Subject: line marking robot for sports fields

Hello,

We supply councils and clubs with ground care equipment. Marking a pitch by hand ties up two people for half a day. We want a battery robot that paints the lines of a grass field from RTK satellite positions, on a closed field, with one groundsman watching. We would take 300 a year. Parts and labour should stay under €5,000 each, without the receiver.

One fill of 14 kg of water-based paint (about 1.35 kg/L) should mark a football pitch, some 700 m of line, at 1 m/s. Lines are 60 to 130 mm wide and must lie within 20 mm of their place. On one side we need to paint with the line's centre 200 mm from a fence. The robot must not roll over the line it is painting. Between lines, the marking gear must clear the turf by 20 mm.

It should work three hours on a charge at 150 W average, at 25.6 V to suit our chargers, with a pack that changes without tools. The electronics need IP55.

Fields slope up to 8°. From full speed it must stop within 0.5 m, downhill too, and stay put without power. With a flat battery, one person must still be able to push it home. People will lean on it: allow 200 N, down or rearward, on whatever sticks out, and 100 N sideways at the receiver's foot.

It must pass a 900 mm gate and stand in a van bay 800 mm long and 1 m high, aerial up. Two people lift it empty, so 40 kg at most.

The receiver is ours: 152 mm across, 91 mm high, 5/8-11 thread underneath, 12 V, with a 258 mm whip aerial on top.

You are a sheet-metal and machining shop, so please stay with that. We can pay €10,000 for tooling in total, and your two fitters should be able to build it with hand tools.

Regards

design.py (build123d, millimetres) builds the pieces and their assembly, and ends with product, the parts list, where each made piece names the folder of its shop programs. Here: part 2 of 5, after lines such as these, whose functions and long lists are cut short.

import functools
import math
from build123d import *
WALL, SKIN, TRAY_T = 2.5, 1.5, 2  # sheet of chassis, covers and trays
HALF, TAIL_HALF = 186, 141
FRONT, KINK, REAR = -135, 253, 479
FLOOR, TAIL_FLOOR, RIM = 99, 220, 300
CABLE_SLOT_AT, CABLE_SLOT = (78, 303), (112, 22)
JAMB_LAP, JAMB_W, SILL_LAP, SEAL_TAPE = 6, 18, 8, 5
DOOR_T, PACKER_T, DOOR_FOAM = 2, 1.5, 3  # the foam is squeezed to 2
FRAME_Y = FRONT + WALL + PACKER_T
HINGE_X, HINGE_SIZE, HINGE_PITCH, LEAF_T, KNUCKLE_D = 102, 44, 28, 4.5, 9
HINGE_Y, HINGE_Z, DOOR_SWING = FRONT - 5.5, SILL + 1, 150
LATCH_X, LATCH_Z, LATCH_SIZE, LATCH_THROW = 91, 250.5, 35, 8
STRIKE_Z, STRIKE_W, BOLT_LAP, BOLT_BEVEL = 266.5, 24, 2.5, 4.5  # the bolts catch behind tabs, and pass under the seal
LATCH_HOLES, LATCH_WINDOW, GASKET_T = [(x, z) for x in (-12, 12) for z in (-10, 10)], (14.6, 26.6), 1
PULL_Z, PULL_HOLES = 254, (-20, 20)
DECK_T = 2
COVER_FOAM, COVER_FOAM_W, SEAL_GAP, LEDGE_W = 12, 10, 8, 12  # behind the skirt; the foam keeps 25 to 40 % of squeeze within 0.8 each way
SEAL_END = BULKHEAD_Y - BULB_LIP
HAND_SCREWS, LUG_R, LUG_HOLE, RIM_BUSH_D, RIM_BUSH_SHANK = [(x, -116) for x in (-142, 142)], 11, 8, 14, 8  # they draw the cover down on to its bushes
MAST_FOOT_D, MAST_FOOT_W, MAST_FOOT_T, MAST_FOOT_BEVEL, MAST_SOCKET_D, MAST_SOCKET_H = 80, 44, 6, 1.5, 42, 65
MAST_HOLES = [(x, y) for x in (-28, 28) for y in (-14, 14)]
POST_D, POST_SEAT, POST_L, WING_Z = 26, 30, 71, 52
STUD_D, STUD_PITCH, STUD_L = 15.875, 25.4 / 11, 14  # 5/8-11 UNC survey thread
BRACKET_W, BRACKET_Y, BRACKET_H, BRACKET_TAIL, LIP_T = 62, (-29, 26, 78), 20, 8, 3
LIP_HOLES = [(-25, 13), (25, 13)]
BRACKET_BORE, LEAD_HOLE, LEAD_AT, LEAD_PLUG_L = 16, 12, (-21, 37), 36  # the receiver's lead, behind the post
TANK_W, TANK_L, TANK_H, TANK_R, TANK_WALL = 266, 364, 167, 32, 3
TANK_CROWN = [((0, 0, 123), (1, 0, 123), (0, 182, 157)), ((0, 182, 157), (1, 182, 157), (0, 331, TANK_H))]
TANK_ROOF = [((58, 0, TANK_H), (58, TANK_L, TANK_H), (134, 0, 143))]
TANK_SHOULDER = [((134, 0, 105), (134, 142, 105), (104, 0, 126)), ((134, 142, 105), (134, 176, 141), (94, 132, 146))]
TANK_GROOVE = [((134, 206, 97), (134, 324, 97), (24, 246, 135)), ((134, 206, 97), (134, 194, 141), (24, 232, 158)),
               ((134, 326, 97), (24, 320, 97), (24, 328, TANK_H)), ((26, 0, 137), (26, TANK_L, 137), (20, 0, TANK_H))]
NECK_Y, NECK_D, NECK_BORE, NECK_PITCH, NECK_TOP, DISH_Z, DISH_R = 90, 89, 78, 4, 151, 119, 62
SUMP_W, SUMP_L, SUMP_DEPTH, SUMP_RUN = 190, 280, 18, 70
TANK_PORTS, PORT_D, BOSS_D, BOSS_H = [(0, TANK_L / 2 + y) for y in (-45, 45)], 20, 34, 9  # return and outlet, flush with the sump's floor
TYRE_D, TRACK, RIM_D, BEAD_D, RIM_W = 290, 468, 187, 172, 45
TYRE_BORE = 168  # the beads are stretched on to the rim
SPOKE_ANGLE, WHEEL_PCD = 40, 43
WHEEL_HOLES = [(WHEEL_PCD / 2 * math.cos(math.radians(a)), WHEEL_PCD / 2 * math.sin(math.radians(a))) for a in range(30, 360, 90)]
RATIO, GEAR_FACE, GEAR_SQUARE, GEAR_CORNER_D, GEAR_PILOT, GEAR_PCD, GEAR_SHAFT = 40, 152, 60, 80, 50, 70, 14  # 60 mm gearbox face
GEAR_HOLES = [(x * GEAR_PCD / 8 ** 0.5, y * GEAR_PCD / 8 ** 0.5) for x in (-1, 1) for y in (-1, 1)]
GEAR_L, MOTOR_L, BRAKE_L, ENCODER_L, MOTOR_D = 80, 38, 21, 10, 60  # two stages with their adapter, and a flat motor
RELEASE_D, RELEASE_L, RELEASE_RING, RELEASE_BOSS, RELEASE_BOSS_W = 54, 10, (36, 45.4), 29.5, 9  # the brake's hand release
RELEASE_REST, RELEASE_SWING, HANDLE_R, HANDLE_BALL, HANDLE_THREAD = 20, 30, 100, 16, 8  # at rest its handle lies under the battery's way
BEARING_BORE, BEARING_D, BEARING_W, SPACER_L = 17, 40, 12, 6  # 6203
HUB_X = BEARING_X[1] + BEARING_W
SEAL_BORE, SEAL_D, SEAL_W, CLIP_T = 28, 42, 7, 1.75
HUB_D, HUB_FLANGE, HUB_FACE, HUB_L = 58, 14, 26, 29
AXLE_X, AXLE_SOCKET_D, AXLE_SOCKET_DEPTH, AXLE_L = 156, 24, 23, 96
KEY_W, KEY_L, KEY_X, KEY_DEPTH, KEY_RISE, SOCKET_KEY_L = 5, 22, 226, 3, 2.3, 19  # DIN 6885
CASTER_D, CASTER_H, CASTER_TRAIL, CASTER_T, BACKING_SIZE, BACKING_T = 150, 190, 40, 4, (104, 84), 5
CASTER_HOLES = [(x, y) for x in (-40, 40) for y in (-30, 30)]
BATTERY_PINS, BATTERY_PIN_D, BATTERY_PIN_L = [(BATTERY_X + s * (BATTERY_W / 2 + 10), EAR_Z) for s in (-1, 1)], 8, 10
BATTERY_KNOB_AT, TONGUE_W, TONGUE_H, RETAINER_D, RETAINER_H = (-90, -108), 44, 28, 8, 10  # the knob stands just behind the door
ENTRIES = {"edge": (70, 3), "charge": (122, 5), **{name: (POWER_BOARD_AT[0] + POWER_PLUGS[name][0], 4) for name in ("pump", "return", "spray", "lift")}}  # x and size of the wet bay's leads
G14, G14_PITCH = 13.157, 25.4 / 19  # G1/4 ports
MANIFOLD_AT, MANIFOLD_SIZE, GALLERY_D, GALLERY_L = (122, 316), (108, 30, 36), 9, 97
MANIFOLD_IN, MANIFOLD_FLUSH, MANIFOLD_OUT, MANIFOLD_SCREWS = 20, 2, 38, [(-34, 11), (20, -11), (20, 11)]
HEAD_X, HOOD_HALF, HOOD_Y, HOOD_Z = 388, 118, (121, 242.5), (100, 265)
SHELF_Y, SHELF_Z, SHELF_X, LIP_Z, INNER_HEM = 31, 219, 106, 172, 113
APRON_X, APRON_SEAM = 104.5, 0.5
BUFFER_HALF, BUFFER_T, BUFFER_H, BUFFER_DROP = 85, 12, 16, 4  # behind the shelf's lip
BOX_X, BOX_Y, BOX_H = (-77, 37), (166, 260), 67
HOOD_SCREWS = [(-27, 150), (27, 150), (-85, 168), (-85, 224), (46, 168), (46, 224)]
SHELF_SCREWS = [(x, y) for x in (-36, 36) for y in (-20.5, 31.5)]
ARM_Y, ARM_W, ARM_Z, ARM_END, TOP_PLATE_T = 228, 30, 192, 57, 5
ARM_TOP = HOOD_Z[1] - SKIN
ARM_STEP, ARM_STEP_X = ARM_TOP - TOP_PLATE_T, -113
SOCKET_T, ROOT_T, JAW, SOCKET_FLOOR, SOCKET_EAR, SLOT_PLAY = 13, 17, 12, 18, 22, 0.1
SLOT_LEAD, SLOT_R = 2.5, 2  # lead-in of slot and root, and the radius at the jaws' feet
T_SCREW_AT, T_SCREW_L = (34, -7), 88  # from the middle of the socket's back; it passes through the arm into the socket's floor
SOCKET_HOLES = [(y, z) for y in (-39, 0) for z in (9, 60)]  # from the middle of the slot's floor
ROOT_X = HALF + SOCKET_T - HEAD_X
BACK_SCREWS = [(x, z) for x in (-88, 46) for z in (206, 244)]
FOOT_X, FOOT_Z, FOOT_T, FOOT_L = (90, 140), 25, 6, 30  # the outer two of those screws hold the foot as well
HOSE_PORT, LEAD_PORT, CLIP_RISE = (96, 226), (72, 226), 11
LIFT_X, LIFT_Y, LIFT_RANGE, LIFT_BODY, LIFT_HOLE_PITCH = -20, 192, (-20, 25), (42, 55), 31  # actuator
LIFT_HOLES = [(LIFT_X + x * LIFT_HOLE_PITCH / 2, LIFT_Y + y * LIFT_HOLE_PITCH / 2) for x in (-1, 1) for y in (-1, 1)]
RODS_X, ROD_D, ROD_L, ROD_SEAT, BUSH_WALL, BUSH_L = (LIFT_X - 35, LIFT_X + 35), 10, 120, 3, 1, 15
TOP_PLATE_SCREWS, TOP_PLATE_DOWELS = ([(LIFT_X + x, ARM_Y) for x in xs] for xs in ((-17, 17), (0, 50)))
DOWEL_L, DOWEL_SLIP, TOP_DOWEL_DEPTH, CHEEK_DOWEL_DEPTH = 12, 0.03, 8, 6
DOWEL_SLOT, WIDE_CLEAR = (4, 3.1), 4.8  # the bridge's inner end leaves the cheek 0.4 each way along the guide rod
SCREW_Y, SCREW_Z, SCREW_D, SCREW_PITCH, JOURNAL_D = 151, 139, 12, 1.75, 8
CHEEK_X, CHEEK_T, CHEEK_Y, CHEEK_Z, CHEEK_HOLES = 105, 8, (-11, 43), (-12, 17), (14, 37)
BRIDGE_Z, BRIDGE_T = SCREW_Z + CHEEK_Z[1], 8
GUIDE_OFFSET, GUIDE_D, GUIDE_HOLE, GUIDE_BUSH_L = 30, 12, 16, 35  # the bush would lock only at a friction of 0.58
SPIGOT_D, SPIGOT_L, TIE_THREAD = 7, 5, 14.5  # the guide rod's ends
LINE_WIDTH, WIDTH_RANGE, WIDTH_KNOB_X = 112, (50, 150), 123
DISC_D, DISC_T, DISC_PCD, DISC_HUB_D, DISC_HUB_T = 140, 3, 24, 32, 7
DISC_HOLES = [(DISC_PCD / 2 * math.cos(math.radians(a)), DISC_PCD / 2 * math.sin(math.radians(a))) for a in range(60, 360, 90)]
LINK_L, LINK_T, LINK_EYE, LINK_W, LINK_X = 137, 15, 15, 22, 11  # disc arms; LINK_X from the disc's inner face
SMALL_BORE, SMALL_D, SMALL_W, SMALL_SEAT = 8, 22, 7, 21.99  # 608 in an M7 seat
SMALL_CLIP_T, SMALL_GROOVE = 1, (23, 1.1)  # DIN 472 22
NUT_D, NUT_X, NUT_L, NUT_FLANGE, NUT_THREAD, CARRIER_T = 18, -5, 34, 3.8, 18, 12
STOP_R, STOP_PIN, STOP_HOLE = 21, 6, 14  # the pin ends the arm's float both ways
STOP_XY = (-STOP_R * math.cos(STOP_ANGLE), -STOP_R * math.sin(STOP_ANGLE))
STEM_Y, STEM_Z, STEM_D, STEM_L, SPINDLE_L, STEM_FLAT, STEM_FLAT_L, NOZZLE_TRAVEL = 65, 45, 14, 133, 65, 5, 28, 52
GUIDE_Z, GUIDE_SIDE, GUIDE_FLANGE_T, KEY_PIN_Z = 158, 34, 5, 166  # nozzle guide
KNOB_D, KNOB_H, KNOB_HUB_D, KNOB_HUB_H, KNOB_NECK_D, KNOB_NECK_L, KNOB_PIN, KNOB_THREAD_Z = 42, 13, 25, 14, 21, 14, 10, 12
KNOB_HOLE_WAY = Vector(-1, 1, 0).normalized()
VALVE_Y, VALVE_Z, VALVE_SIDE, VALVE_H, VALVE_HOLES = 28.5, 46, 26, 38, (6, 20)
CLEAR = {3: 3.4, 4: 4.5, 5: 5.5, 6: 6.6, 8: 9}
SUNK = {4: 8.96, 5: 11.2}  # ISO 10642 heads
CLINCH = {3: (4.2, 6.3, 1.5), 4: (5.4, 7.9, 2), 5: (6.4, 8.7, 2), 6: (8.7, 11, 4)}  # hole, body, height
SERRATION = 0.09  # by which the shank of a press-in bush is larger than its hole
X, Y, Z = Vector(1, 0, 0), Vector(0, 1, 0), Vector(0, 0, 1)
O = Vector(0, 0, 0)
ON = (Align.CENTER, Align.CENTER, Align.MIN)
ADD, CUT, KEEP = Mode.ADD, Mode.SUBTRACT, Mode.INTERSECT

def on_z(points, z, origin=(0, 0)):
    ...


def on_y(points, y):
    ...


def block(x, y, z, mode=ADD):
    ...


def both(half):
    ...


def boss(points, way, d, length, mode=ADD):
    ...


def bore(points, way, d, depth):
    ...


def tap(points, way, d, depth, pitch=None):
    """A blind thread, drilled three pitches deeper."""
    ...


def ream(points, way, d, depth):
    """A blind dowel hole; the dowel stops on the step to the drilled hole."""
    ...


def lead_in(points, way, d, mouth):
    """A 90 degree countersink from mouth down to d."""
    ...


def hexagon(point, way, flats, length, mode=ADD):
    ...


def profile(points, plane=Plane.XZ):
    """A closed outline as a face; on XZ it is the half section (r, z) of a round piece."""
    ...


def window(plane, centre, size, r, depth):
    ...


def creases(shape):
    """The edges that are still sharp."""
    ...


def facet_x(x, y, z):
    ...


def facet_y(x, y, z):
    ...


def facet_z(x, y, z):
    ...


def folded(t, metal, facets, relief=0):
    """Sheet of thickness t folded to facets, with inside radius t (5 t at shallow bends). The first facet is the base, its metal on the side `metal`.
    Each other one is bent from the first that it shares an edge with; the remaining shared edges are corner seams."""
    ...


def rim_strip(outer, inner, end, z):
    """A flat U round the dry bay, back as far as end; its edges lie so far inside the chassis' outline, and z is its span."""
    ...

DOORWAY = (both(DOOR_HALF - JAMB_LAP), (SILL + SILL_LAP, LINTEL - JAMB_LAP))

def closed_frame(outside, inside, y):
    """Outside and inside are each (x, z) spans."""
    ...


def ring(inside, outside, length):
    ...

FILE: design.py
def make_outer_spacer():
    """Its web keeps the inner spacer on the axis until the axle is in."""
    with BuildPart() as spacer:
        add(ring(24, BEARING_D - 0.2, SPACER_L))
        for z, way in ((0, Z), (SPACER_L, -Z)):
            bore([(0, 0, z)], way, 34, 1.5)
    return spacer.part


# ---------------------------------------------------------------- Tank, manifold

def above(facets, shift, r=0):
    """What lies over all those planes, each moved down by shift; its own edges are rounded by r."""
    with BuildPart() as tool:
        block(both(TANK_W), (-TANK_L / 2, 1.5 * TANK_L), (0, 300))
        for a, b, c in facets:
            n = (Vector(b) - a).cross(Vector(c) - a).normalized()
            n = n if n.Z > 0 else -n
            split(bisect_by=Plane(Vector(a) - n * shift, z_dir=n))
        if r:
            fillet([e for e in tool.edges() if abs((e @ 0.5).X) < TANK_W - 0.1 and (e @ 0.5).Z < 299.9 and abs((e @ 0.5).Y - TANK_L / 2) < TANK_L - 0.1], r)
    return tool.part


@functools.cache
def tank_body(wall=0):
    """The tank's outside or, with a wall, its room. y = 0 is its front, z = 0 the rim that it stands on."""
    half, length = TANK_W / 2 - wall, TANK_L / 2 - wall
    paired = lambda tool: [tool, tool.mirror(Plane.YZ)]
    on_rim = lambda p: abs(p.X) > half - 0.1 or abs(p.Y - TANK_L / 2) > length - 0.1 or (abs(p.X) > TANK_W / 2 - TANK_R and abs(p.Y - TANK_L / 2) > TANK_L / 2 - TANK_R)
    with BuildPart() as dish:
        with Locations((0, NECK_Y, DISH_Z - wall)):
            Cone(DISH_R + wall / 2, DISH_R + 48 + wall / 2, 60, align=ON, rotation=(0, 0, -90))
        fillet(dish.edges().filter_by(GeomType.CIRCLE).sort_by(Axis.Z)[0], 6 + wall)
    cuts = [above([facet], wall) for facet in TANK_CROWN] + paired(above(TANK_ROOF, wall)) + paired(above(TANK_SHOULDER, wall, 12 + wall))
    grooves = paired(above(TANK_GROOVE, wall, 8 + wall))
    with BuildPart() as body:
        block(both(half), (wall, TANK_L - wall), (wall, TANK_H - wall))
        for cut in cuts:
            add(cut, mode=CUT)
        fillet([e for e in body.edges().filter_by(Axis.Z) if abs((e @ 0.5).Y - TANK_L / 2) > length - 0.1], TANK_R - wall)
        fillet([e for e in creases(body.part) if not on_rim(e @ 0.5)], 20 - wall)
        fillet(creases(body.part), 10 - wall)
        add(grooves, mode=CUT)
        fillet(creases(body.part), 7 - wall)
        add(dish.part, mode=CUT)
        fillet(creases(body.part), 8 - wall)
        with BuildSketch(Plane.XY.offset(wall)):
            with Locations((0, TANK_L / 2)):
                SlotOverall(SUMP_L, SUMP_W, rotation=90)
        with BuildSketch(Plane.XY.offset(wall - SUMP_DEPTH)):
            with Locations((0, TANK_L / 2)):
                SlotOverall(SUMP_L - 2 * SUMP_RUN, SUMP_W - 2 * SUMP_RUN, rotation=90)
        loft(ruled=True)  # the sump
    return body.part


def make_tank():
    outside, room = tank_body(), tank_body(TANK_WALL)
    with BuildPart() as tank:
        add(outside)
        add(room, mode=CUT)
        bore([(0, NECK_Y, DISH_Z)], -Z, NECK_BORE, TANK_WALL + 1)
        bore(on_z(TANK_PORTS, -SUMP_DEPTH), Z, PORT_D, TANK_WALL + 1)
    return tank.part


def manifold_ports():
    """Mouth and way of the ports for pump, flush valve, head and return valve."""
    length, depth, _ = MANIFOLD_SIZE
    return [((MANIFOLD_IN, -depth, 0), Y), ((MANIFOLD_FLUSH, 0, 0), -Y), ((MANIFOLD_OUT, 0, 0), -Y), ((-length / 2, -depth / 2, 0), X)]


def make_manifold():
    """y = 0 lies on the tail's floor."""
    length, depth, height = MANIFOLD_SIZE
    with BuildPart() as manifold:
        block(both(length / 2), (-depth, 0), both(height / 2))
        fillet(manifold.edges().filter_by(Axis.Y), 2)
        for mouth, way in manifold_ports():
            tap([mouth], way, G14, 10, G14_PITCH)
        bore([manifold_ports()[3][0]], X, GALLERY_D, GALLERY_L)
        tap(on_y(MANIFOLD_SCREWS, 0), -Y, 4, 11)
    return manifold.part


# ---------------------------------------------------------------- Mast

def make_mast_socket():
    with BuildPart() as socket:
        boss([O], Z, MAST_FOOT_D, MAST_FOOT_T)
        chamfer(socket.edges().filter_by(GeomType.CIRCLE).sort_by(Axis.Z)[-1], MAST_FOOT_BEVEL)
        block(both(MAST_FOOT_D), both(MAST_FOOT_W / 2), (0, MAST_FOOT_T), KEEP)
        boss([O], Z, MAST_SOCKET_D, MAST_SOCKET_H)
        bore([(0, 0, POST_SEAT)], Z, POST_D, MAST_SOCKET_H)
        lead_in([(0, 0, MAST_SOCKET_H)], -Z, POST_D, POST_D + 1)
        bore([O], Z, 20, POST_SEAT)
        bore([(0, -MAST_SOCKET_D / 2, WING_Z)], Y, 8, MAST_SOCKET_D / 2)
        bore(on_z(MAST_HOLES, 0), Z, CLEAR[5], MAST_FOOT_T)
        lead_in(on_z(MAST_HOLES, MAST_FOOT_T), -Z, CLEAR[5], SUNK[5])
    return socket.part


def make_mast_post():
    """Its stud passes through the bracket into the receiver."""
    r, stud, neck = POST_D / 2 - 0.03, STUD_D / 2, POST_L + BRACKET_H - 4
    top = POST_L + BRACKET_H + STUD_L
    with BuildPart() as post:
        revolve(profile([(0, 0), (r - 1, 0), (r, 1), (r, POST_L), (stud, POST_L), (stud, neck), (6.3, neck), (6.3, neck + 4), (stud, neck + 4), (stud, top - 1.5), (stud - 1.5, top), (0, top)]), Axis.Z)
    return post.part


def make_receiver_bracket():
    front, step, tail = BRACKET_Y
    with BuildPart() as bracket:
        block(both(BRACKET_W / 2), (front, tail), (0, BRACKET_H))
        fillet(bracket.edges().filter_by(Axis.Z), 2)
        block(both(BRACKET_W / 2), (step, tail), (BRACKET_TAIL, BRACKET_H), CUT)
        bore([O], Z, BRACKET_BORE, BRACKET_H)
        bore(on_z([LEAD_AT], 0), Z, LEAD_HOLE, BRACKET_TAIL)
        tap(on_y(LIP_HOLES, front), Y, 4, 9)
    return bracket.part


def make_bracket_lip():
    """The notched plate at the bracket's front; z is its thickness."""
    with BuildPart() as lip:
        with BuildSketch():
            with Locations((0, (BRACKET_H - 0.5) / 2)):
                RectangleRounded(BRACKET_W, BRACKET_H - 0.5, 1)
            with Locations((0, BRACKET_H)):
                RectangleRounded(31, 24, 1.5, mode=CUT)
            with Locations(*LIP_HOLES):
                Circle(CLEAR[4] / 2, mode=CUT)
        extrude(amount=LIP_T)
    return lip.part


# ---------------------------------------------------------------- Spray head

def make_head_socket():
    """A T slot, open at the top. The T screw draws the arm on to its floor, which relieves the jaws. x = 0 lies on the chassis, z = 0 is the slot's floor."""
    half, top, jaws = ARM_W / 2 + JAW, ARM_TOP - ARM_Z, SOCKET_T + ROOT_T
    holes = [(SOCKET_T, y, z) for y, z in SOCKET_HOLES]
    with BuildPart() as socket:
        block((0, SOCKET_T), (-half - SOCKET_EAR, half), (-SOCKET_FLOOR, top))
        block((0, jaws + JAW), both(half), (-SOCKET_FLOOR, top))
        window(Plane.XZ, (SOCKET_T + ROOT_T / 2, top), (ROOT_T, 2 * top), SLOT_R, half)
        block((SOCKET_T + SLOT_R, jaws + JAW), both(ARM_W / 2), (0, top), CUT)
        mouth = socket.edges().group_by(Axis.Z)[-1]
        chamfer([e for e in mouth if min(abs(e.center().X - SOCKET_T), abs(e.center().X - jaws), abs(abs(e.center().Y) - ARM_W / 2)) < 0.01], SLOT_LEAD)
        bore(holes, -X, CLEAR[6], SOCKET_T)
        bore(holes, -X, 11, 6.5)
        bore(on_z([T_SCREW_AT], 0), -Z, 8, SOCKET_FLOOR)
    return socket.part


ARM_POCKETS, ARM_POCKET_DEPTH = [((-112, -66), (201, 249)), ((-44, 4), (201, 232))], 16


def make_head_arm():
    """Drops into the socket by its T root, and is the backbone of the head."""
    y, root = (ARM_Y - ARM_W / 2 + SLOT_PLAY, ARM_Y + ARM_W / 2 - SLOT_PLAY), (ROOT_X + SLOT_PLAY, ROOT_X + ROOT_T - SLOT_PLAY)
    with BuildPart() as arm:
        block(root, (ARM_Y - ARM_W / 2 - JAW, ARM_Y + ARM_W / 2 + JAW), (ARM_Z, ARM_TOP))
        chamfer(arm.edges().filter_by(Axis.Y).group_by(Axis.Z)[0], SLOT_LEAD)
        block((root[1] - SLOT_LEAD, ARM_END), y, (ARM_Z, ARM_TOP))
        block((ARM_STEP_X, ARM_END), y, (ARM_STEP, ARM_TOP), CUT)
        for x, z in ARM_POCKETS:
            window(Plane.XZ.offset(-y[0]), (sum(x) / 2, sum(z) / 2), (x[1] - x[0], z[1] - z[0]), 8.5, ARM_POCKET_DEPTH)
        rods = [(x, ARM_Y, ARM_STEP) for x in RODS_X]
        bore(rods, -Z, ROD_D + 2 * BUSH_WALL, ARM_STEP - ARM_Z)
        for z, way in ((ARM_Z, Z), (ARM_STEP, -Z)):
            lead_in([(x, ARM_Y, z) for x in RODS_X], way, ROD_D + 2 * BUSH_WALL, ROD_D + 2 * BUSH_WALL + 1)
        bore(on_z([T_SCREW_AT], ARM_Z, (HALF - HEAD_X, ARM_Y)), Z, CLEAR[8], ARM_TOP - ARM_Z)
        ream(on_z(TOP_PLATE_DOWELS, ARM_STEP), -Z, 4, TOP_DOWEL_DEPTH)
        tap(on_z(TOP_PLATE_SCREWS, ARM_STEP), -Z, 6, 14)
        tap(on_y(BACK_SCREWS, y[1]), -Y, 4, 8)
    return arm.part


def make_top_plate():
    """Carries the actuator and the hood."""
    with BuildPart() as plate:
        with BuildSketch():
            with Locations((LIFT_X, 192)):
                RectangleRounded(148, 100, 6)
            with Locations((LIFT_X, LIFT_Y)):
                Circle(11.25, mode=CUT)
            with Locations(*[(x, ARM_Y) for x in RODS_X]):
                Circle(ROD_D / 2 + 4, mode=CUT)
            with Locations(TOP_PLATE_DOWELS[1]):
                SlotOverall(5, 4 + DOWEL_SLIP, mode=CUT)  # leaves the dowels' distance free
            with Locations(*TOP_PLATE_SCREWS):
                Circle(CLEAR[6] / 2, mode=CUT)
        extrude(amount=TOP_PLATE_T)
        bore(on_z(LIFT_HOLES, 0), Z, CLEAR[3], TOP_PLATE_T)
        bore(on_z(HOOD_SCREWS, 0), Z, 3, TOP_PLATE_T)
        bore(on_z(TOP_PLATE_DOWELS[:1], 0), Z, 4 + DOWEL_SLIP, TOP_PLATE_T)
    return plate.part


BRIDGE_SCREWS, BRIDGE_DOWELS = ([(s * (CHEEK_X + CHEEK_T / 2), SCREW_Y + y) for s in (-1, 1) for y in ys] for ys in (CHEEK_HOLES, [sum(CHEEK_HOLES) / 2]))


def make_bridge():
    """The lifting carriage. The guide rod sets the cheeks' distance, so only the outer dowel stands in a round hole."""
    end, front, back, tongue = CHEEK_X + CHEEK_T, SCREW_Y + 7, SCREW_Y + CHEEK_Y[1], (RODS_X[0] - 12, RODS_X[1] + 12)
    with BuildPart() as bridge:
        with BuildSketch() as outline:
            Polygon((-end, front), (end, front), (end, back), (tongue[1], back), (tongue[1], ARM_Y + 11), (tongue[0], ARM_Y + 11), (tongue[0], back), (-end, back), align=None)
            fillet([v for v in outline.vertices() if abs(v.X) < end], 9)
        extrude(amount=BRIDGE_T)
        rods = [(x, ARM_Y, BRIDGE_T) for x in RODS_X]
        bore(rods + [(LIFT_X, LIFT_Y, BRIDGE_T)], -Z, CLEAR[5], BRIDGE_T)
        bore(rods, -Z, ROD_D, ROD_SEAT)
        bore(on_z(BRIDGE_SCREWS[2:], 0), Z, CLEAR[4], BRIDGE_T)
        bore(on_z(BRIDGE_DOWELS[1:], 0), Z, 3 + DOWEL_SLIP, BRIDGE_T)
        bore(on_z(BRIDGE_SCREWS[:2], 0), Z, WIDE_CLEAR, BRIDGE_T)
        with BuildSketch():
            with Locations(BRIDGE_DOWELS[0]):
                SlotOverall(*DOWEL_SLOT)
        extrude(amount=BRIDGE_T, mode=CUT)
    return bridge.part


def make_lift_rod():
    r = ROD_D / 2 - 0.02
    with BuildPart() as rod:
        revolve(profile([(0, 0), (r - 0.4, 0), (r, 0.4), (r, ROD_L - 1), (r - 1, ROD_L), (0, ROD_L)]), Axis.Z)
        tap([O], Z, 5, 13)
    return rod.part


def make_cheek():
    """End plate of the carriage; the origin lies on the width screw, z is its thickness."""
    with BuildPart() as cheek:
        block(CHEEK_Y, CHEEK_Z, (0, CHEEK_T))
        fillet(cheek.edges().filter_by(Axis.Z).group_by(Axis.Y)[0], 8)
        bore([O], Z, JOURNAL_D + 2 * BUSH_WALL, CHEEK_T)
        bore([(GUIDE_OFFSET, 0, 0)], Z, SPIGOT_D, CHEEK_T)
        for z, way in ((0, Z), (CHEEK_T, -Z)):
            lead_in([(0, 0, z)], way, JOURNAL_D + 2 * BUSH_WALL, JOURNAL_D + 2 * BUSH_WALL + 0.8)
            lead_in([(GUIDE_OFFSET, 0, z)], way, SPIGOT_D, SUNK[4])
        ream([(sum(CHEEK_HOLES) / 2, CHEEK_Z[1], CHEEK_T / 2)], -Y, 3, CHEEK_DOWEL_DEPTH)
        tap([(x, CHEEK_Z[1], CHEEK_T / 2) for x in CHEEK_HOLES], -Y, 4, 10)
    return cheek.part


COLLAR, KNOB_FLAT = WIDTH_RANGE[0] / 2 + NUT_X, 3
THREAD_SPAN = (COLLAR + 3.15, CHEEK_X - BUSH_WALL - 0.1)
SCREW_ENDS = (-CHEEK_X - CHEEK_T, WIDTH_KNOB_X + 14)


def make_width_screw():
    """M12, right-handed toward the knob and left-handed toward the chassis. The collar stops the nuts at the narrowest line."""
    r, j, (start, end), (low, high) = SCREW_D / 2, JOURNAL_D / 2 - 0.02, THREAD_SPAN, SCREW_ENDS
    half = [(7.5, COLLAR), (4.8, COLLAR), (4.8, start), (r, start), (r, end - 1), (r - 1, end), (j, end)]
    with BuildPart() as screw:
        revolve(profile([(0, low), (j - 0.5, low), (j, low + 0.5), *[(a, -z) for a, z in half[::-1]], *half, (j, high - 0.5), (j - 0.5, high), (0, high)]), Axis.Z)
        block((KNOB_FLAT, r), both(r), (WIDTH_KNOB_X + 1, high), CUT)  # flat for the knob's set screw
    return screw.part


def make_guide_rod():
    """Keeps the carriers from turning, and ties the cheeks, in whose reamed holes its spigots stand."""
    r, spigot, end = GUIDE_D / 2, SPIGOT_D / 2 - 0.015, CHEEK_X + SPIGOT_L
    half = [(r, CHEEK_X - 0.4), (r - 0.4, CHEEK_X), (spigot, CHEEK_X), (spigot, end - 0.4), (spigot - 0.4, end), (0, end)]
    with BuildPart() as rod:
        revolve(profile([(a, -z) for a, z in half[::-1]] + half), Axis.Z)
        for side in (-1, 1):
            tap([(0, 0, side * end)], Z * -side, 4, TIE_THREAD)
    return rod.part


NUT_CLIP = LINK_X + LINK_T + 0.1 - NUT_X


def make_width_nut():
    """Knurled, and pressed into its carrier; the disc arm turns on its outer end. The left one differs only in its thread."""
    seat, pivot, step = NUT_D / 2 + 0.02, NUT_D / 2 - 0.03, NUT_FLANGE + CARRIER_T
    with BuildPart() as nut:
        revolve(profile([(SCREW_D / 2, 0), (11.5, 0), (11.5, NUT_FLANGE), (seat, NUT_FLANGE), (seat, step - 0.5), (pivot, step), (pivot, NUT_CLIP), (8.5, NUT_CLIP), (8.5, NUT_CLIP + 1.3),
                         (pivot, NUT_CLIP + 1.3), (pivot, NUT_L - 0.4), (pivot - 0.4, NUT_L), (6.5, NUT_L), (6.5, NUT_THREAD), (SCREW_D / 2, NUT_THREAD)]), Axis.Z)
    return nut.part


def make_left_hand_nut():
    return make_width_nut()


def make_carrier():
    """Slides on the guide rod, and bears the arm's stop pin."""
    with BuildPart() as carrier:
        with BuildSketch():
            Circle(14)
            SlotCenterPoint((GUIDE_OFFSET / 2, 0), (GUIDE_OFFSET, 0), 23)
            SlotCenterPoint((STOP_XY[0] / 2, STOP_XY[1] / 2), STOP_XY, 15)
            fillet([v for v in vertices() if abs(math.hypot(v.X, v.Y) - 14) < 0.01 and abs(v.Y) > 0.01], 6)
        extrude(amount=CARRIER_T)
        for point, d in (((0, 0), NUT_D), ((GUIDE_OFFSET, 0), GUIDE_HOLE), (STOP_XY, STOP_PIN)):
            bore(on_z([point], 0), Z, d, CARRIER_T)
            for z, way in ((0, Z), (CARRIER_T, -Z)):
                lead_in(on_z([point], z), way, d, d + 1)
    return carrier.part


def make_disc_arm():
    """The origin is its pivot, on the side of the disc; a bearing goes in from each side, against the circlip in the middle."""
    with BuildPart() as arm:
        with BuildSketch():
            with Locations((0, 0), (LINK_L, 0)):
                Circle(LINK_EYE)
            with Locations((LINK_L / 2, 0)):
                Rectangle(LINK_L, LINK_W)
            fillet([v for v in vertices() if abs(abs(v.Y) - LINK_W / 2) < 0.01], 20)
        extrude(amount=LINK_T)
        bore([O], Z, NUT_D, LINK_T)
        bore([(STOP_R, 0, 0)], Z, STOP_HOLE, LINK_T)
        bore([(LINK_L, 0, 0)], Z, SMALL_SEAT, LINK_T)
        bore([(LINK_L, 0, (LINK_T - SMALL_GROOVE[1]) / 2)], Z, *SMALL_GROOVE)
        lead_in([O], Z, NUT_D, NUT_D + 1)
        for z, way in ((0, Z), (LINK_T, -Z)):
            lead_in([(LINK_L, 0, z)], way, SMALL_SEAT, SMALL_SEAT + 1)
    return arm.part


def make_disc_hub():
    """z = 0 bears on the disc."""
    shoulder, r = LINK_X - DISC_T, SMALL_BORE / 2
    end = shoulder + LINK_T - 0.2
    with BuildPart() as hub:
        revolve(profile([(0, 0), (DISC_HUB_D / 2, 0), (DISC_HUB_D / 2, DISC_HUB_T - 0.5), (DISC_HUB_D / 2 - 0.5, DISC_HUB_T), (6, DISC_HUB_T), (6, shoulder), (r, shoulder), (r, end - 0.4), (r - 0.4, end), (0, end)]), Axis.Z)
        tap([(0, 0, end)], -Z, 4, 9)
        bore(on_z(DISC_HOLES, 0), Z, 4, DISC_HUB_T)
    return hub.part


def make_disc():
    with BuildPart() as disc:
        boss([O], Z, DISC_D, DISC_T)
        bore(on_z(DISC_HOLES, 0), Z, CLEAR[4], DISC_T)
        lead_in(on_z(DISC_HOLES, 0), Z, CLEAR[4], SUNK[4])
    return disc.part


def make_hood():
    """Open at the bottom and the back; the slot in its side lets the width knob rise."""
    (front, back), (low, top), h = HOOD_Y, HOOD_Z, HOOD_HALF
    with BuildPart() as hood:
        add(folded(SKIN, -Z, [facet_z(both(h), HOOD_Y, top), facet_x(h, HOOD_Y, HOOD_Z), facet_x(-h, (front, ARM_Y - ARM_W / 2 - 0.5), (INNER_HEM, top))]))
        window(Plane.YZ.offset(h), (SCREW_Y, low), (24, 164), 11.9, SKIN + 1)
        fillet([e for e in hood.edges().filter_by(Axis.X).group_by(Axis.Z)[0] if abs(e.center().Y - SCREW_Y) < 13], 10)
        window(Plane.XY.offset(top), (LIFT_X, back), (BOX_X[1] - BOX_X[0] - 10, 2 * (back - BOX_Y[0] - 3)), 3, SKIN + 1)
        bore(on_z(HOOD_SCREWS, top), -Z, CLEAR[3], SKIN)
    return hood.part


def make_apron():
    """The hood's front, welded between its sides; the seam under the hood's top stays open."""
    h, top, arch = HOOD_HALF - SKIN, ARM_TOP - APRON_SEAM, SHELF_Z - 5
    outline = [(-h, INNER_HEM), (-APRON_X, INNER_HEM), (-APRON_X, arch), (APRON_X, arch), (APRON_X, HOOD_Z[0]), (h, HOOD_Z[0]), (h, top), (-h, top)]
    with BuildPart() as apron:
        extrude(profile(outline, Plane.XZ.offset(-HOOD_Y[0])), -SKIN)
        fillet(apron.edges().filter_by(Axis.Y).group_by(Axis.Z)[-1], SKIN)
    return apron.part


def make_lip_buffer():
    """A raised disc that is knocked meets it, not the lip's edge; it also blunts the lip for a finger."""
    front, back = SHELF_Y + SKIN, SHELF_Y + SKIN + BUFFER_T
    with BuildPart() as buffer:
        extrude(profile([(front, LIP_Z), (back, LIP_Z - BUFFER_DROP), (back, LIP_Z + BUFFER_H), (front, LIP_Z + BUFFER_H)], Plane.YZ), BUFFER_HALF, both=True)
    return buffer.part


def make_shelf():
    x, y = (-HOOD_HALF, SHELF_X), (SHELF_Y, HOOD_Y[0])
    cheek = [(y[1], SHELF_Z), (y[0], SHELF_Z), (y[0], 160), (y[0] + 4, 152), (y[0] + 15, 141), (y[1], HOOD_Z[0] + 3)]
    with BuildPart() as shelf:
        add(folded(SKIN, -Z, [facet_z(x, y, SHELF_Z), facet_y(x, SHELF_Y, (LIP_Z, SHELF_Z)), *([(side, a, b) for a, b in cheek] for side in x)]))
        fillet([e for e in shelf.edges().filter_by(Axis.X) if 140 < e.center().Z < 161], 12)
        bore([(0, STEM_Y, SHELF_Z)], -Z, KNOB_NECK_D + 1, SKIN)
        bore(on_z(SHELF_SCREWS, SHELF_Z, (0, STEM_Y)), -Z, CLEAR[3], SKIN)
        bore([(52, SHELF_Y, 204)], Y, 11, SKIN)
    return shelf.part


def make_top_box():
    """Houses the actuator; its lead leaves under the overhang at the back."""
    (left, right), (front, back), low = BOX_X, BOX_Y, HOOD_Z[1]
    top = on_z([(left, front), (right, front), (right, back - 14), (right - 30, back), (left, back)], low + BOX_H)
    with BuildPart() as box:
        add(folded(SKIN, -Z, [top, *([a, b, (*b[:2], low), (*a[:2], low)] for a, b in zip(top, top[1:] + top[:1]))], relief=0.4))
    return box.part


def make_back_plate():
    y, (low, top), h = ARM_Y + ARM_W / 2 - SLOT_PLAY, HOOD_Z, HOOD_HALF - SKIN - 0.5
    tab = (BOX_X[1] + 2, 67)
    with BuildPart() as plate:
        outline = [(-h, low), (h, low), (h, ARM_TOP - 1.5), (tab[1], ARM_TOP - 1.5), (tab[1], top + 40), (tab[0], top + 40), (tab[0], ARM_TOP - 1.5), (-h, ARM_TOP - 1.5)]
        extrude(profile(outline, Plane.XZ.offset(-y)), -SKIN)
        bore(on_y(BACK_SCREWS, y), Y, CLEAR[4], SKIN + 1)
        bore(on_y([HOSE_PORT], y), Y, 14, SKIN + 1)
        bore(on_y([LEAD_PORT], y), Y, 8, SKIN + 1)
    return plate.part


def make_head_foot():
    """Catches the robot when its head is leaned on; the shoe is bent rearward to slide over the turf."""
    y, (left, right) = ARM_Y + ARM_W / 2 - SLOT_PLAY + SKIN, FOOT_X
    upright = on_y([(20, 258), (20, 192), (left, 212 - left), (left, FOOT_Z), (right, FOOT_Z), (right, 290 - right), (78, 212), (60, 212), (60, 258)], y)
    with BuildPart() as foot:
        add(folded(FOOT_T, Y, [upright, facet_z(FOOT_X, (y, y + FOOT_L), FOOT_Z)]))
        fillet([e for e in foot.edges().filter_by(Axis.Y) if e.center().Z > 100], 6)
        fillet(foot.edges().filter_by(Axis.Z).group_by(Axis.Y)[-1], 8)
        bore(on_y(BACK_SCREWS[2:], y), Y, CLEAR[4], FOOT_T)
    return foot.part


DOG_HOLES = [(0, GUIDE_SIDE / 2, z + SKIN) for z in (-KNOB_PIN, KEY_PIN_Z - SHELF_Z)]

def make_nozzle_guide():
    """Hangs under the shelf, at z = 0; guides the stem and keeps the knob."""
    depth, half = SHELF_Z - SKIN - GUIDE_Z, GUIDE_SIDE / 2
    with BuildPart() as guide:
        block(both(42), (-27, 38), (-GUIDE_FLANGE_T, 0))
        block(both(half), both(half), (-depth, 0))
        fillet(guide.edges().filter_by(Axis.Z), 4)
        bore([O], -Z, STEM_D, depth)
        bore([O], -Z, KNOB_NECK_D, KNOB_NECK_L - SKIN + 0.5)
        lead_in([O], -Z, KNOB_NECK_D, KNOB_NECK_D + 1)
        bore(on_z(SHELF_SCREWS, 0), -Z, 3, GUIDE_FLANGE_T)
        bore(DOG_HOLES, -Y, 6, half)
    return guide.part


def make_nozzle_stem():
    """The keyway at its back limits its travel; its M8 spindle runs in the knob."""
    r, top, key = STEM_D / 2 - 0.03, STEM_L + SPINDLE_L, KEY_PIN_Z - STEM_Z
    holes = [(0, -r, VALVE_Z - STEM_Z + z) for z in VALVE_HOLES]
    with BuildPart() as stem:
        revolve(profile([(0, 0), (r - 1, 0), (r, 1), (r, STEM_L - 0.5), (r - 0.5, STEM_L), (3.1, STEM_L), (3.1, STEM_L + 2.5), (4, STEM_L + 2.5), (4, top - 0.8), (3.2, top), (0, top)]), Axis.Z)
        for side in (-1, 1):
            block(both(r), (side * STEM_FLAT, side * r), (0, STEM_FLAT_L), CUT)
        bore(holes, Y, CLEAR[4], STEM_D)
        with BuildSketch(Plane.XZ.offset(-STEM_FLAT)):
            with Locations((0, key - NOZZLE_TRAVEL / 2)):
                SlotOverall(NOZZLE_TRAVEL + 4.1, 4.1, rotation=90)
        extrude(amount=-r, mode=CUT)
    return stem.part


def make_height_knob():
    """A knurled nut; z = 0 lies on the shelf, and a screw's dog point runs in the groove of its neck."""
    neck, hub, r, top, groove = KNOB_NECK_D / 2 - 0.04, KNOB_HUB_D / 2, KNOB_D / 2, KNOB_HUB_H + KNOB_H, -KNOB_PIN
    with BuildPart() as knob:
        revolve(profile([(7.5, -KNOB_NECK_L), (neck - 0.5, -KNOB_NECK_L), (neck, -KNOB_NECK_L + 0.5), (neck, groove - 2.1), (9, groove - 2.1), (9, groove + 2.1), (neck, groove + 2.1), (neck, 0.1),
                         (hub, 0.1), (hub, KNOB_HUB_H), (r - 1, KNOB_HUB_H), (r, KNOB_HUB_H + 1), (r, top - 1), (r - 1, top), (4, top), (4, KNOB_THREAD_Z), (7.5, KNOB_THREAD_Z)]), Axis.Z)
        bore([KNOB_HOLE_WAY * -hub + Z * KNOB_HUB_H / 2], KNOB_HOLE_WAY, 5, hub)  # oil hole
    return knob.part


HOLDER_L = STEM_Y - STEM_FLAT - VALVE_Y - VALVE_SIDE / 2


def make_valve_holder():
    """Stands between stem and valve; z runs along the screws."""
    with BuildPart() as holder:
        with BuildSketch():
            with Locations((0, sum(VALVE_HOLES) / 2)):
                RectangleRounded(12, 25, 3)
            with Locations(*[(0, z) for z in VALVE_HOLES]):
                Circle(CLEAR[4] / 2, mode=CUT)
        extrude(amount=HOLDER_L)
    return holder.part


# ---------------------------------------------------------------- Standard parts

def shank(d, length):
    revolve(profile([(0, 0), (d / 2, 0), (d / 2, 0.1 * d - length), (0.4 * d, -length), (0, -length)]), Axis.Z)


@functools.cache
def cap_screw(d, length):
    """ISO 4762."""
    head, key = {3: (5.5, 2.5), 4: (7, 3), 5: (8.5, 4), 6: (10, 5)}[d]
    with BuildPart() as screw:
        shank(d, length)
        revolve(profile([(0, 0), (head / 2, 0), (head / 2, 0.9 * d), (head / 2 - 0.1 * d, d), (0, d)]), Axis.Z)
        hexagon((0, 0, d), -Z, key, 0.55 * d, CUT)
    return screw.part


@functools.cache
def button_screw(d, length):
    """ISO 7380."""
    head, key = {3: (5.7, 2), 4: (7.6, 2.5), 5: (9.5, 3)}[d]
    with BuildPart() as screw:
        shank(d, length)
        with BuildSketch(Plane.XZ):
            with BuildLine():
                Polyline((0.39 * d, 0.55 * d), (0, 0.55 * d), (0, 0), (head / 2, 0), (head / 2, 0.08 * d))
                RadiusArc((head / 2, 0.08 * d), (0.39 * d, 0.55 * d), -0.9 * d)
            make_face()
        revolve(axis=Axis.Z)
        hexagon((0, 0, 0.55 * d), -Z, key, 0.33 * d, CUT)
    return screw.part


@functools.cache
def sunk_screw(d, length):
    """ISO 10642."""
    with BuildPart() as screw:
        shank(d, length)
        revolve(profile([(0, 0), (1.12 * d, 0), (d / 2, -0.62 * d), (0, -0.62 * d)]), Axis.Z)
        hexagon(O, -Z, {3: 2, 4: 2.5, 5: 3}[d], 0.44 * d, CUT)
    return screw.part


def make_caster_bolt():
    """ISO 4017 M8 x 55."""
    with BuildPart() as bolt:
        shank(8, 55)
        hexagon(O, Z, 13, 5.3)
    return bolt.part


def make_set_screw():
    """ISO 4026 M4 x 8."""
    with BuildPart() as screw:
        shank(4, 8)
        hexagon(O, -Z, 2, 2.3, CUT)
    return screw.part


def dog_screw(length, dog):
    """ISO 4028 M6; z = 0 is its tip."""
    with BuildPart() as screw:
        revolve(profile([(0, 0), (2, 0), (2, dog), (3, dog), (3, length), (0, length)]), Axis.Z)
        hexagon((0, 0, length), -Z, 3, 3, CUT)
    return screw.part


def make_axle_nut():
    """GUK 12 x 1: slotted, with a nylon ring."""
    with BuildPart() as nut:
        add(ring(12, 21, 7.6))
        with PolarLocations(10.5, 4):
            Box(3, 3, 16, mode=CUT)
    return nut.part


def make_cable_clip():
    """z = 0 lies on the panel, the screw at the origin; the cables run along y."""
    with BuildPart() as clip:
        block((-5, CLIP_RISE), both(5), (0, 1))
        boss([(CLIP_RISE, -5, 4.7)], Y, 9.2, 10)
        bore([(CLIP_RISE, -5, 4.7)], Y, 7.2, 10)
        bore([O], Z, CLEAR[4], 1)
    return clip.part


@functools.cache
def hex_nut(d, flats, height, collar=0):
    with BuildPart() as nut:
        hexagon(O, Z, flats, height)
        if collar:
            boss([(0, 0, height)], Z, 0.93 * flats, collar)
        bore([O], Z, d, height + collar)
    return nut.part


@functools.cache
def clinch_nut(d):
    hole, body, height = CLINCH[d]
    with BuildPart() as nut:
        boss([O], Z, body, height)
        boss([O], -Z, hole, 0.9)
        bore([(0, 0, -0.9)], Z, d, height + 0.9)
    return nut.part


def make_battery_pin():
    """Locating pin with a tapered tip, screwed in for good; z = 0 bears on the bulkhead."""
    r = BATTERY_PIN_D / 2
    with BuildPart() as pin:
        shank(5, 6)
        revolve(profile([(0, 0), (r, 0), (r, BATTERY_PIN_L - 5), (r - 1.8, BATTERY_PIN_L), (0, BATTERY_PIN_L)]), Axis.Z)
        hexagon((0, 0, BATTERY_PIN_L), -Z, 3, 3, CUT)
    return pin.part


def make_knob_retainer():
    """z = 0 lies on the sheet. The knob's thread is screwed through its top, and is then caught in its hollow."""
    with BuildPart() as retainer:
        boss([O], Z, RETAINER_D + 3, RETAINER_H)
        boss([O], -Z, RETAINER_D + SERRATION, TRAY_T)
        bore([(0, 0, -TRAY_T)], Z, CLEAR[5], RETAINER_H)
        bore([O], Z, 5, RETAINER_H)
    return retainer.part


def make_battery_knob():
    """Its shoulder, at z = 0, bears on the retainer."""
    with BuildPart() as knob:
        revolve(profile([(0, -18), (2, -18), (2.5, -17.5), (2.5, -10), (1.9, -10), (1.9, 0), (5.5, 0), (5.5, 6), (11, 6), (12, 7), (12, 15), (11, 16), (0, 16)]), Axis.Z)
    return knob.part


def make_rim_bush():
    """z = 0 lies on the cover's flange; its length is the seal's gap."""
    with BuildPart() as bush:
        boss([O], Z, RIM_BUSH_D, SEAL_GAP)
        boss([O], -Z, RIM_BUSH_SHANK + SERRATION, DECK_T)
        bore([(0, 0, -DECK_T)], Z, 5, SEAL_GAP + DECK_T)
    return bush.part


def make_hand_screw():
    """Its collar, at z = 0, bears on the ledge; the stem brings the knob down behind the door."""
    with BuildPart() as screw:
        shank(5, 12)
        revolve(profile([(0, 0), (7, 0), (7, 3), (4, 3), (4, 35), (9, 35), (10, 36), (10, 44), (9, 45), (0, 45)]), Axis.Z)
    return screw.part


def dowel(d, length):
    with BuildPart() as pin:
        boss([O], Z, d, length)
        chamfer(pin.edges().filter_by(GeomType.CIRCLE), 0.1 * d)
    return pin.part


def circlip(inside, outside, t, gap):
    with BuildPart() as clip:
        add(ring(inside, outside, t))
        block((0, outside), both(gap / 2), (0, t), CUT)
    return clip.part


def flanged_bush(d, length, wall=BUSH_WALL):
    """z = 0 is the underside of the flange."""
    with BuildPart() as bush:
        boss([O], -Z, d + 2 * wall, length)
        boss([O], Z, d + 7, wall)
        bore([(0, 0, wall)], -Z, d + 0.04, length + wall)
    return bush.part


def grommet(hole, inside, t):
    """For a sheet from z = 0 to t."""
    with BuildPart() as rubber:
        revolve(profile([(inside / 2, -2), (hole / 2 + 1, -2), (hole / 2 + 1, 0), (hole / 2, 0), (hole / 2, t), (hole / 2 + 1, t), (hole / 2 + 1, t + 2), (inside / 2, t + 2)]), Axis.Z)
    return rubber.part


def make_deck_gland():
    """M12 x 1.5, tightened on the receiver's lead."""
    with BuildPart() as gland:
        revolve(profile([(0, -8), (6, -8), (6, 5.5), (8.35, 5.5), (8.35, 16), (6, 22), (0, 22)]), Axis.Z)
        hexagon(O, Z, 15, 3.5)
        bore([(0, 0, -8)], Z, 5, 30)
    return gland.part


def make_slot_grommet():
    """A shut rubber plate whose membranes grip one lead each."""
    (w, h), lips = CABLE_SLOT, Plane.XY.offset(-2)
    with BuildPart() as rubber:
        for plane, grow, depth in ((lips, 4, 2), (Plane.XY, 0, WALL), (Plane.XY.offset(WALL), 4, 2)):
            with BuildSketch(plane):
                RectangleRounded(w + grow, h + grow, 9 + grow / 2)
            extrude(amount=depth)
        for x, d in ENTRIES.values():
            bore([(x - CABLE_SLOT_AT[0], 0, -2)], Z, d, WALL + 4)
    return rubber.part


def make_key():
    """DIN 6885 A."""
    with BuildPart() as key:
        with BuildSketch():
            SlotOverall(KEY_L, KEY_W)
        extrude(amount=KEY_W)
    return key.part


# ---------------------------------------------------------------- Bought units: running gear

def make_gearbox():
    """z = 0 is its mounting face."""
    with BuildPart() as case:
        block(both(GEAR_SQUARE / 2), both(GEAR_SQUARE / 2), (-8, 0))
        boss([O], -Z, GEAR_CORNER_D, 8, KEEP)
        boss([O], Z, GEAR_PILOT - 0.04, 3)
        boss([O], -Z, MOTOR_D, GEAR_L)
        bore([(0, 0, -12)], -Z, 46, GEAR_L - 18)
        bore([(0, 0, 3)], -Z, 17.06, 15)
        bore([(0, 0, -GEAR_L)], Z, 12, 6)
        bore(on_z(GEAR_HOLES, 0), -Z, CLEAR[5], 8)
    return case.part


def make_gearbox_shaft():
    """Planet carrier and keyed output shaft."""
    with BuildPart() as shaft:
        boss([(0, 0, -12.1)], -Z, 44, GEAR_L - 18.2)
        boss([(0, 0, 3.5)], -Z, 17, 16)
        boss([O], Z, GEAR_SHAFT, AXLE_X - GEAR_FACE + AXLE_SOCKET_DEPTH - 1)
        block((0, GEAR_SHAFT / 2 + 2), both(KEY_W / 2 - 0.01), (5, 21))
    return shaft.part


def make_motor_stator():
    """z = 0 lies on the gearbox."""
    with BuildPart() as stator:
        boss([O], -Z, MOTOR_D, MOTOR_L)
        chamfer(stator.edges().filter_by(GeomType.CIRCLE), 1.5)
        bore([(0, 0, -8)], -Z, 41, MOTOR_L - 16)
        bore([O], -Z, 8.06, MOTOR_L)
    return stator.part


def make_motor_rotor():
    """Its shaft runs on through brake and encoder."""
    with BuildPart() as rotor:
        boss([(0, 0, -8.1)], -Z, 40, MOTOR_L - 16.2)
        boss([(0, 0, 5.6)], -Z, 8, 5.6 + MOTOR_L + BRAKE_L + ENCODER_L - 4)
    return rotor.part


def make_brake():
    """With the socket for its coil and its release switch, and a window for the release on either side."""
    inside, outside = RELEASE_RING
    with BuildPart() as brake:
        boss([O], Z, 45, BRAKE_L)
        boss([O], Z, RELEASE_D, RELEASE_L)
        block((-30, 0), both(9), (RELEASE_L + 1, BRAKE_L))
        bore([O], Z, 9, BRAKE_L)
        add(Pos(0, 0, 1) * ring(inside, outside, RELEASE_L - 2), mode=CUT)
        with Locations(*[Rot(0, 0, s * (RELEASE_REST + k * RELEASE_SWING / 2)) for s in (-1, 1) for k in range(3)]):
            block((-RELEASE_D, -inside / 2 - 1), both(RELEASE_BOSS_W / 2 + 0.02), (1, RELEASE_L - 1), CUT)
    return brake.part


def make_release_ring():
    """Turned by its handle, it cams the brake's armature off and stays there in a detent."""
    inside, outside = RELEASE_RING
    with BuildPart() as release:
        add(Pos(0, 0, 1.1) * ring(inside + 0.2, outside - 0.2, RELEASE_L - 2.2))
        block((-RELEASE_BOSS, -inside / 2 - 1), both(RELEASE_BOSS_W / 2), (1.1, RELEASE_L - 1.1))
        bore([(-RELEASE_BOSS, 0, RELEASE_L / 2)], X, 5, HANDLE_THREAD + 1)
    return release.part


def make_release_handle():
    """z = 0 bears on the ring."""
    with BuildPart() as handle:
        shank(5, HANDLE_THREAD)
        boss([O], Z, 7, HANDLE_R - RELEASE_BOSS)
        with Locations((0, 0, HANDLE_R - RELEASE_BOSS)):
            Sphere(HANDLE_BALL / 2)
    return handle.part


def make_encoder():
    with BuildPart() as encoder:
        boss([O], -Z, 42, ENCODER_L)
        block((-30, 0), both(7), (1 - ENCODER_L, -1))
        bore([O], -Z, 9, ENCODER_L - 3)
    return encoder.part


def make_rim():
    """Cast, three spokes; z = 0 is the wheel's middle plane."""
    seat, face, edge, r, bead = HUB_X + HUB_FACE - TRACK / 2, RIM_W / 2 + 0.5, RIM_W / 2, RIM_D / 2, BEAD_D / 2
    half = [(bead - 6, 4), (bead - 3, 16), (r - 4, edge - 1.5), (r - 3, edge), (r - 2.2, edge + 0.6), (r - 0.8, edge + 0.6), (r, edge), (r, 20), (bead, 20)]
    with BuildPart() as opening:
        with BuildSketch(Plane.XZ) as section:
            Polygon((0, -edge), (73.5, -edge), (73.5, face), (80, face), (80, face + 1), (0, face + 1), align=None)
            fillet(section.vertices().sort_by_distance((73.5, face))[0], 4)
        revolve(axis=Axis.Z)
    with BuildPart() as spokes:
        revolve(profile([(0, seat), (bead - 3, seat - 4), (bead - 1, face - 6), (bead - 8, face), (0, face)]), Axis.Z)
        bore([(0, 0, seat)], -Z, HUB_D + 2, 5)
        with PolarLocations(105, 3, SPOKE_ANGLE + 60):
            add(opening.part, mode=CUT)
        with BuildSketch(Plane.XY.offset(face)) as pockets:
            with PolarLocations(57, 3, SPOKE_ANGLE):
                Trapezoid(19, 35, 86, rotation=90)
            fillet(pockets.vertices(), 3)
        extrude(amount=-10, mode=CUT)
    with BuildPart() as rim:
        revolve(profile(half + [(a, -z) for a, z in half[::-1]]), Axis.Z)
        add(spokes.part)
        bore([(0, 0, seat)], Z, SEAL_BORE, face - seat - 2.5)
        bore(on_z(WHEEL_HOLES, seat), Z, CLEAR[6], face)
        bore(on_z(WHEEL_HOLES, face), -Z, 11.5, 9)
    return rim.part


def make_tyre():
    """Ribbed tread with notched shoulders, two ring ribs on each wall, and its tube."""
    r, bead, lip = TYRE_D / 2, TYRE_BORE / 2, RIM_D / 2 + 0.5
    with BuildPart() as tyre:
        with BuildSketch(Plane.XZ):
            with BuildLine():
                Polyline((lip, 20), (bead, 20), (bead, -20), (lip, -20))
                ThreePointArc((lip, -20), (r, 0), (lip, 20))
            make_face()
            with Locations((r - 29.5, 0)):
                Circle(24, mode=CUT)
                with PolarLocations(29.5, 6, -42.5, 102):
                    Rectangle(4.5, 1.8, mode=CUT)
                with PolarLocations(29.5, 2, 76, 98):
                    Circle(0.7)
                with PolarLocations(29.5, 2, -76, -98):
                    Circle(0.7)
        revolve(axis=Axis.Z)
        with Locations((0, 0, 24), (0, 0, -24)):
            with PolarLocations(r - 10, 84, 2):
                Box(10, 1.8, 6, mode=CUT)
    return tyre.part


def make_caster_top():
    """Plate, upper race and kingpin; z = 0 is its mounting face."""
    with BuildPart() as top:
        block(both(52.5), both(40), (-CASTER_T, 0))
        fillet(top.edges().filter_by(Axis.Z), 8)
        boss([O], -Z, 64, 12)
        boss([O], -Z, 16, 28)
        boss([(0, 0, -24.2)], -Z, 30, 4)
        bore(on_z(CASTER_HOLES, 0), -Z, CLEAR[8], CASTER_T)
    return top.part


def make_caster_fork():
    axle = CASTER_D / 2 - CASTER_H
    with BuildPart() as fork:
        with BuildSketch(Plane.YZ) as side:
            Polygon((-30, -20), (CASTER_TRAIL - 14, axle - 14), (CASTER_TRAIL + 18, axle - 14), (38, -20), align=None)
            fillet(side.vertices().group_by(Axis.Y)[0], 12)
        extrude(amount=27, both=True)
        block(both(23.5), both(80), (axle - 20, -24), CUT)
        boss([(0, 0, -12.1)], -Z, 64, 8)
        bore([O], -Z, 16.1, 24)
        boss([(-33, CASTER_TRAIL, axle)], X, 12, 66)
        for s in (-1, 1):
            hexagon((s * 27, CASTER_TRAIL, axle), X * s, 18, 7)
    return fork.part


def make_caster_wheel():
    r = CASTER_D / 2
    half = [(6.05, 23.3), (18, 23.3), (20, 6), (r - 22, 6), (r - 20, 20), (r, 20)]
    with BuildPart() as wheel:
        revolve(profile(half + [(a, -z) for a, z in half[::-1]]), Axis.Z)
        fillet([e for e in wheel.edges().filter_by(GeomType.CIRCLE) if e.radius > r - 1], 12)
    return wheel.part


# ---------------------------------------------------------------- Bought units: door (x along the door, y into the robot, z up)

def leaf(up, knuckles):
    """A hinge's leaf about its pin, standing up (1) or down (-1)."""
    back, pitch = FRONT - HINGE_Y, HINGE_SIZE / 4
    with BuildPart() as plate:
        block(both(HINGE_SIZE / 2), (back - LEAF_T, back), (up * 5, up * HINGE_SIZE / 2))
        fillet(plate.edges().filter_by(Axis.Y).group_by(Axis.Z)[-1 if up > 0 else 0], 2)
        for k in knuckles:
            x = (k * pitch - pitch / 2 + 0.1, k * pitch + pitch / 2 - 0.1)
            boss([(x[0], 0, 0)], X, KNUCKLE_D, x[1] - x[0])
            block(x, (back - LEAF_T, back - 1), (0, up * 6))
        holes = [(x, back - LEAF_T, up * HINGE_PITCH / 2) for x in both(HINGE_PITCH / 2)]
        bore(holes, Y, CLEAR[4], LEAF_T)
        lead_in(holes, Y, CLEAR[4], SUNK[4])
    return plate.part


def make_frame_leaf():
    with BuildPart() as part:
        add(leaf(-1, (-0.5, 1.5)))
        boss([(-HINGE_SIZE / 2, 0, 0)], X, 4, HINGE_SIZE)
        for side in (-1, 1):
            boss([(side * HINGE_SIZE / 2, 0, 0)], X * side, 5, 0.8)  # the pin's heads
    return part.part


def make_door_leaf():
    """Its knuckles carry the stops that meet the other leaf when the door is open."""
    pitch, face, knuckles = HINGE_SIZE / 4, FRONT - HINGE_Y - LEAF_T, (-1.5, 0.5)
    with BuildPart() as part:
        add(leaf(1, knuckles))
        with Locations(Rot(-DOOR_SWING, 0, 0)):
            for k in knuckles:
                block((k * pitch - 4, k * pitch + 4), (face - 2, face), (-7, 0))
        bore([(-HINGE_SIZE / 2, 0, 0)], X, 4.1, HINGE_SIZE)
    return part.part


BOLT_Y = FRAME_Y + TRAY_T - FRONT  # the latch's bolt slides behind the door frame


def make_latch():
    """y = 0 lies on the door; its plate squeezes the gasket by a fifth."""
    with BuildPart() as latch:
        block(both(LATCH_SIZE / 2), (-2, -0.8 * GASKET_T), both(LATCH_SIZE / 2))
        fillet(latch.edges().filter_by(Axis.Y), 2)
        extrude(profile([(-2, -13), (2, -13), (15, -9.5), (15, 13), (-2, 13)], Plane.YZ), 7, both=True)
        block(both(5.1), (BOLT_Y - 0.1, BOLT_Y + 5.1), (-LATCH_THROW - 2, 13), CUT)
        block(both(2.1), (-2, BOLT_Y), (4 - LATCH_THROW, 10), CUT)
        bore(on_y(LATCH_HOLES, -2), Y, CLEAR[3], 2)
    return latch.part


def make_latch_gasket():
    with BuildPart() as gasket:
        block(both(LATCH_SIZE / 2 + 1.5), (-GASKET_T, 0), both(LATCH_SIZE / 2 + 1.5))
        window(Plane.XZ, (0, 0), LATCH_WINDOW, 1, GASKET_T)
        bore(on_y(LATCH_HOLES, 0), -Y, CLEAR[3], GASKET_T)
    return gasket.part


def make_latch_bolt():
    with BuildPart() as bolt:
        block(both(5), (BOLT_Y, BOLT_Y + 5), (-2, STRIKE_Z + BOLT_LAP - LATCH_Z))
        chamfer(bolt.edges().filter_by(Axis.X).group_by(Axis.Z)[-1].sort_by(Axis.Y)[-1], BOLT_BEVEL)
        block(both(2), (-2.1, BOLT_Y), (4, 10))
        block(both(4.5), (-4, -2.1), (-4, 11))
    return bolt.part


def make_door_pull():
    """y = 0 lies on the door."""
    with BuildPart() as pull:
        with BuildSketch(Plane.YZ):
            with BuildLine():
                Polyline((-12, 3), (-12, 12), (0, 12), (0, -22), (-2, -22))
                ThreePointArc((-2, -22), (-6.5, -6), (-12, 3))
            make_face()
        extrude(amount=32, both=True)
        with BuildSketch(Plane.YZ):
            with Locations((-11.5, 7)):
                RectangleRounded(5, 12, 2)
        extrude(amount=38, both=True)
        bore([(x, 0, 0) for x in PULL_HOLES], -Y, 4, 7.5)
    return pull.part


def make_door_seal():
    """Foam tape on the door frame."""
    return closed_frame([(low - SEAL_TAPE, high + SEAL_TAPE) for low, high in DOORWAY], DOORWAY, (FRAME_Y - DOOR_FOAM, FRAME_Y))


def make_cover_seal():
    """Foam tape under the cover's flange, at its free height; flange and ledge squeeze it by a third."""
    return rim_strip((LEDGE_W - COVER_FOAM_W) / 2, (LEDGE_W + COVER_FOAM_W) / 2, SEAL_END, [RIM + SEAL_GAP / 2 + z for z in both(COVER_FOAM / 2)])
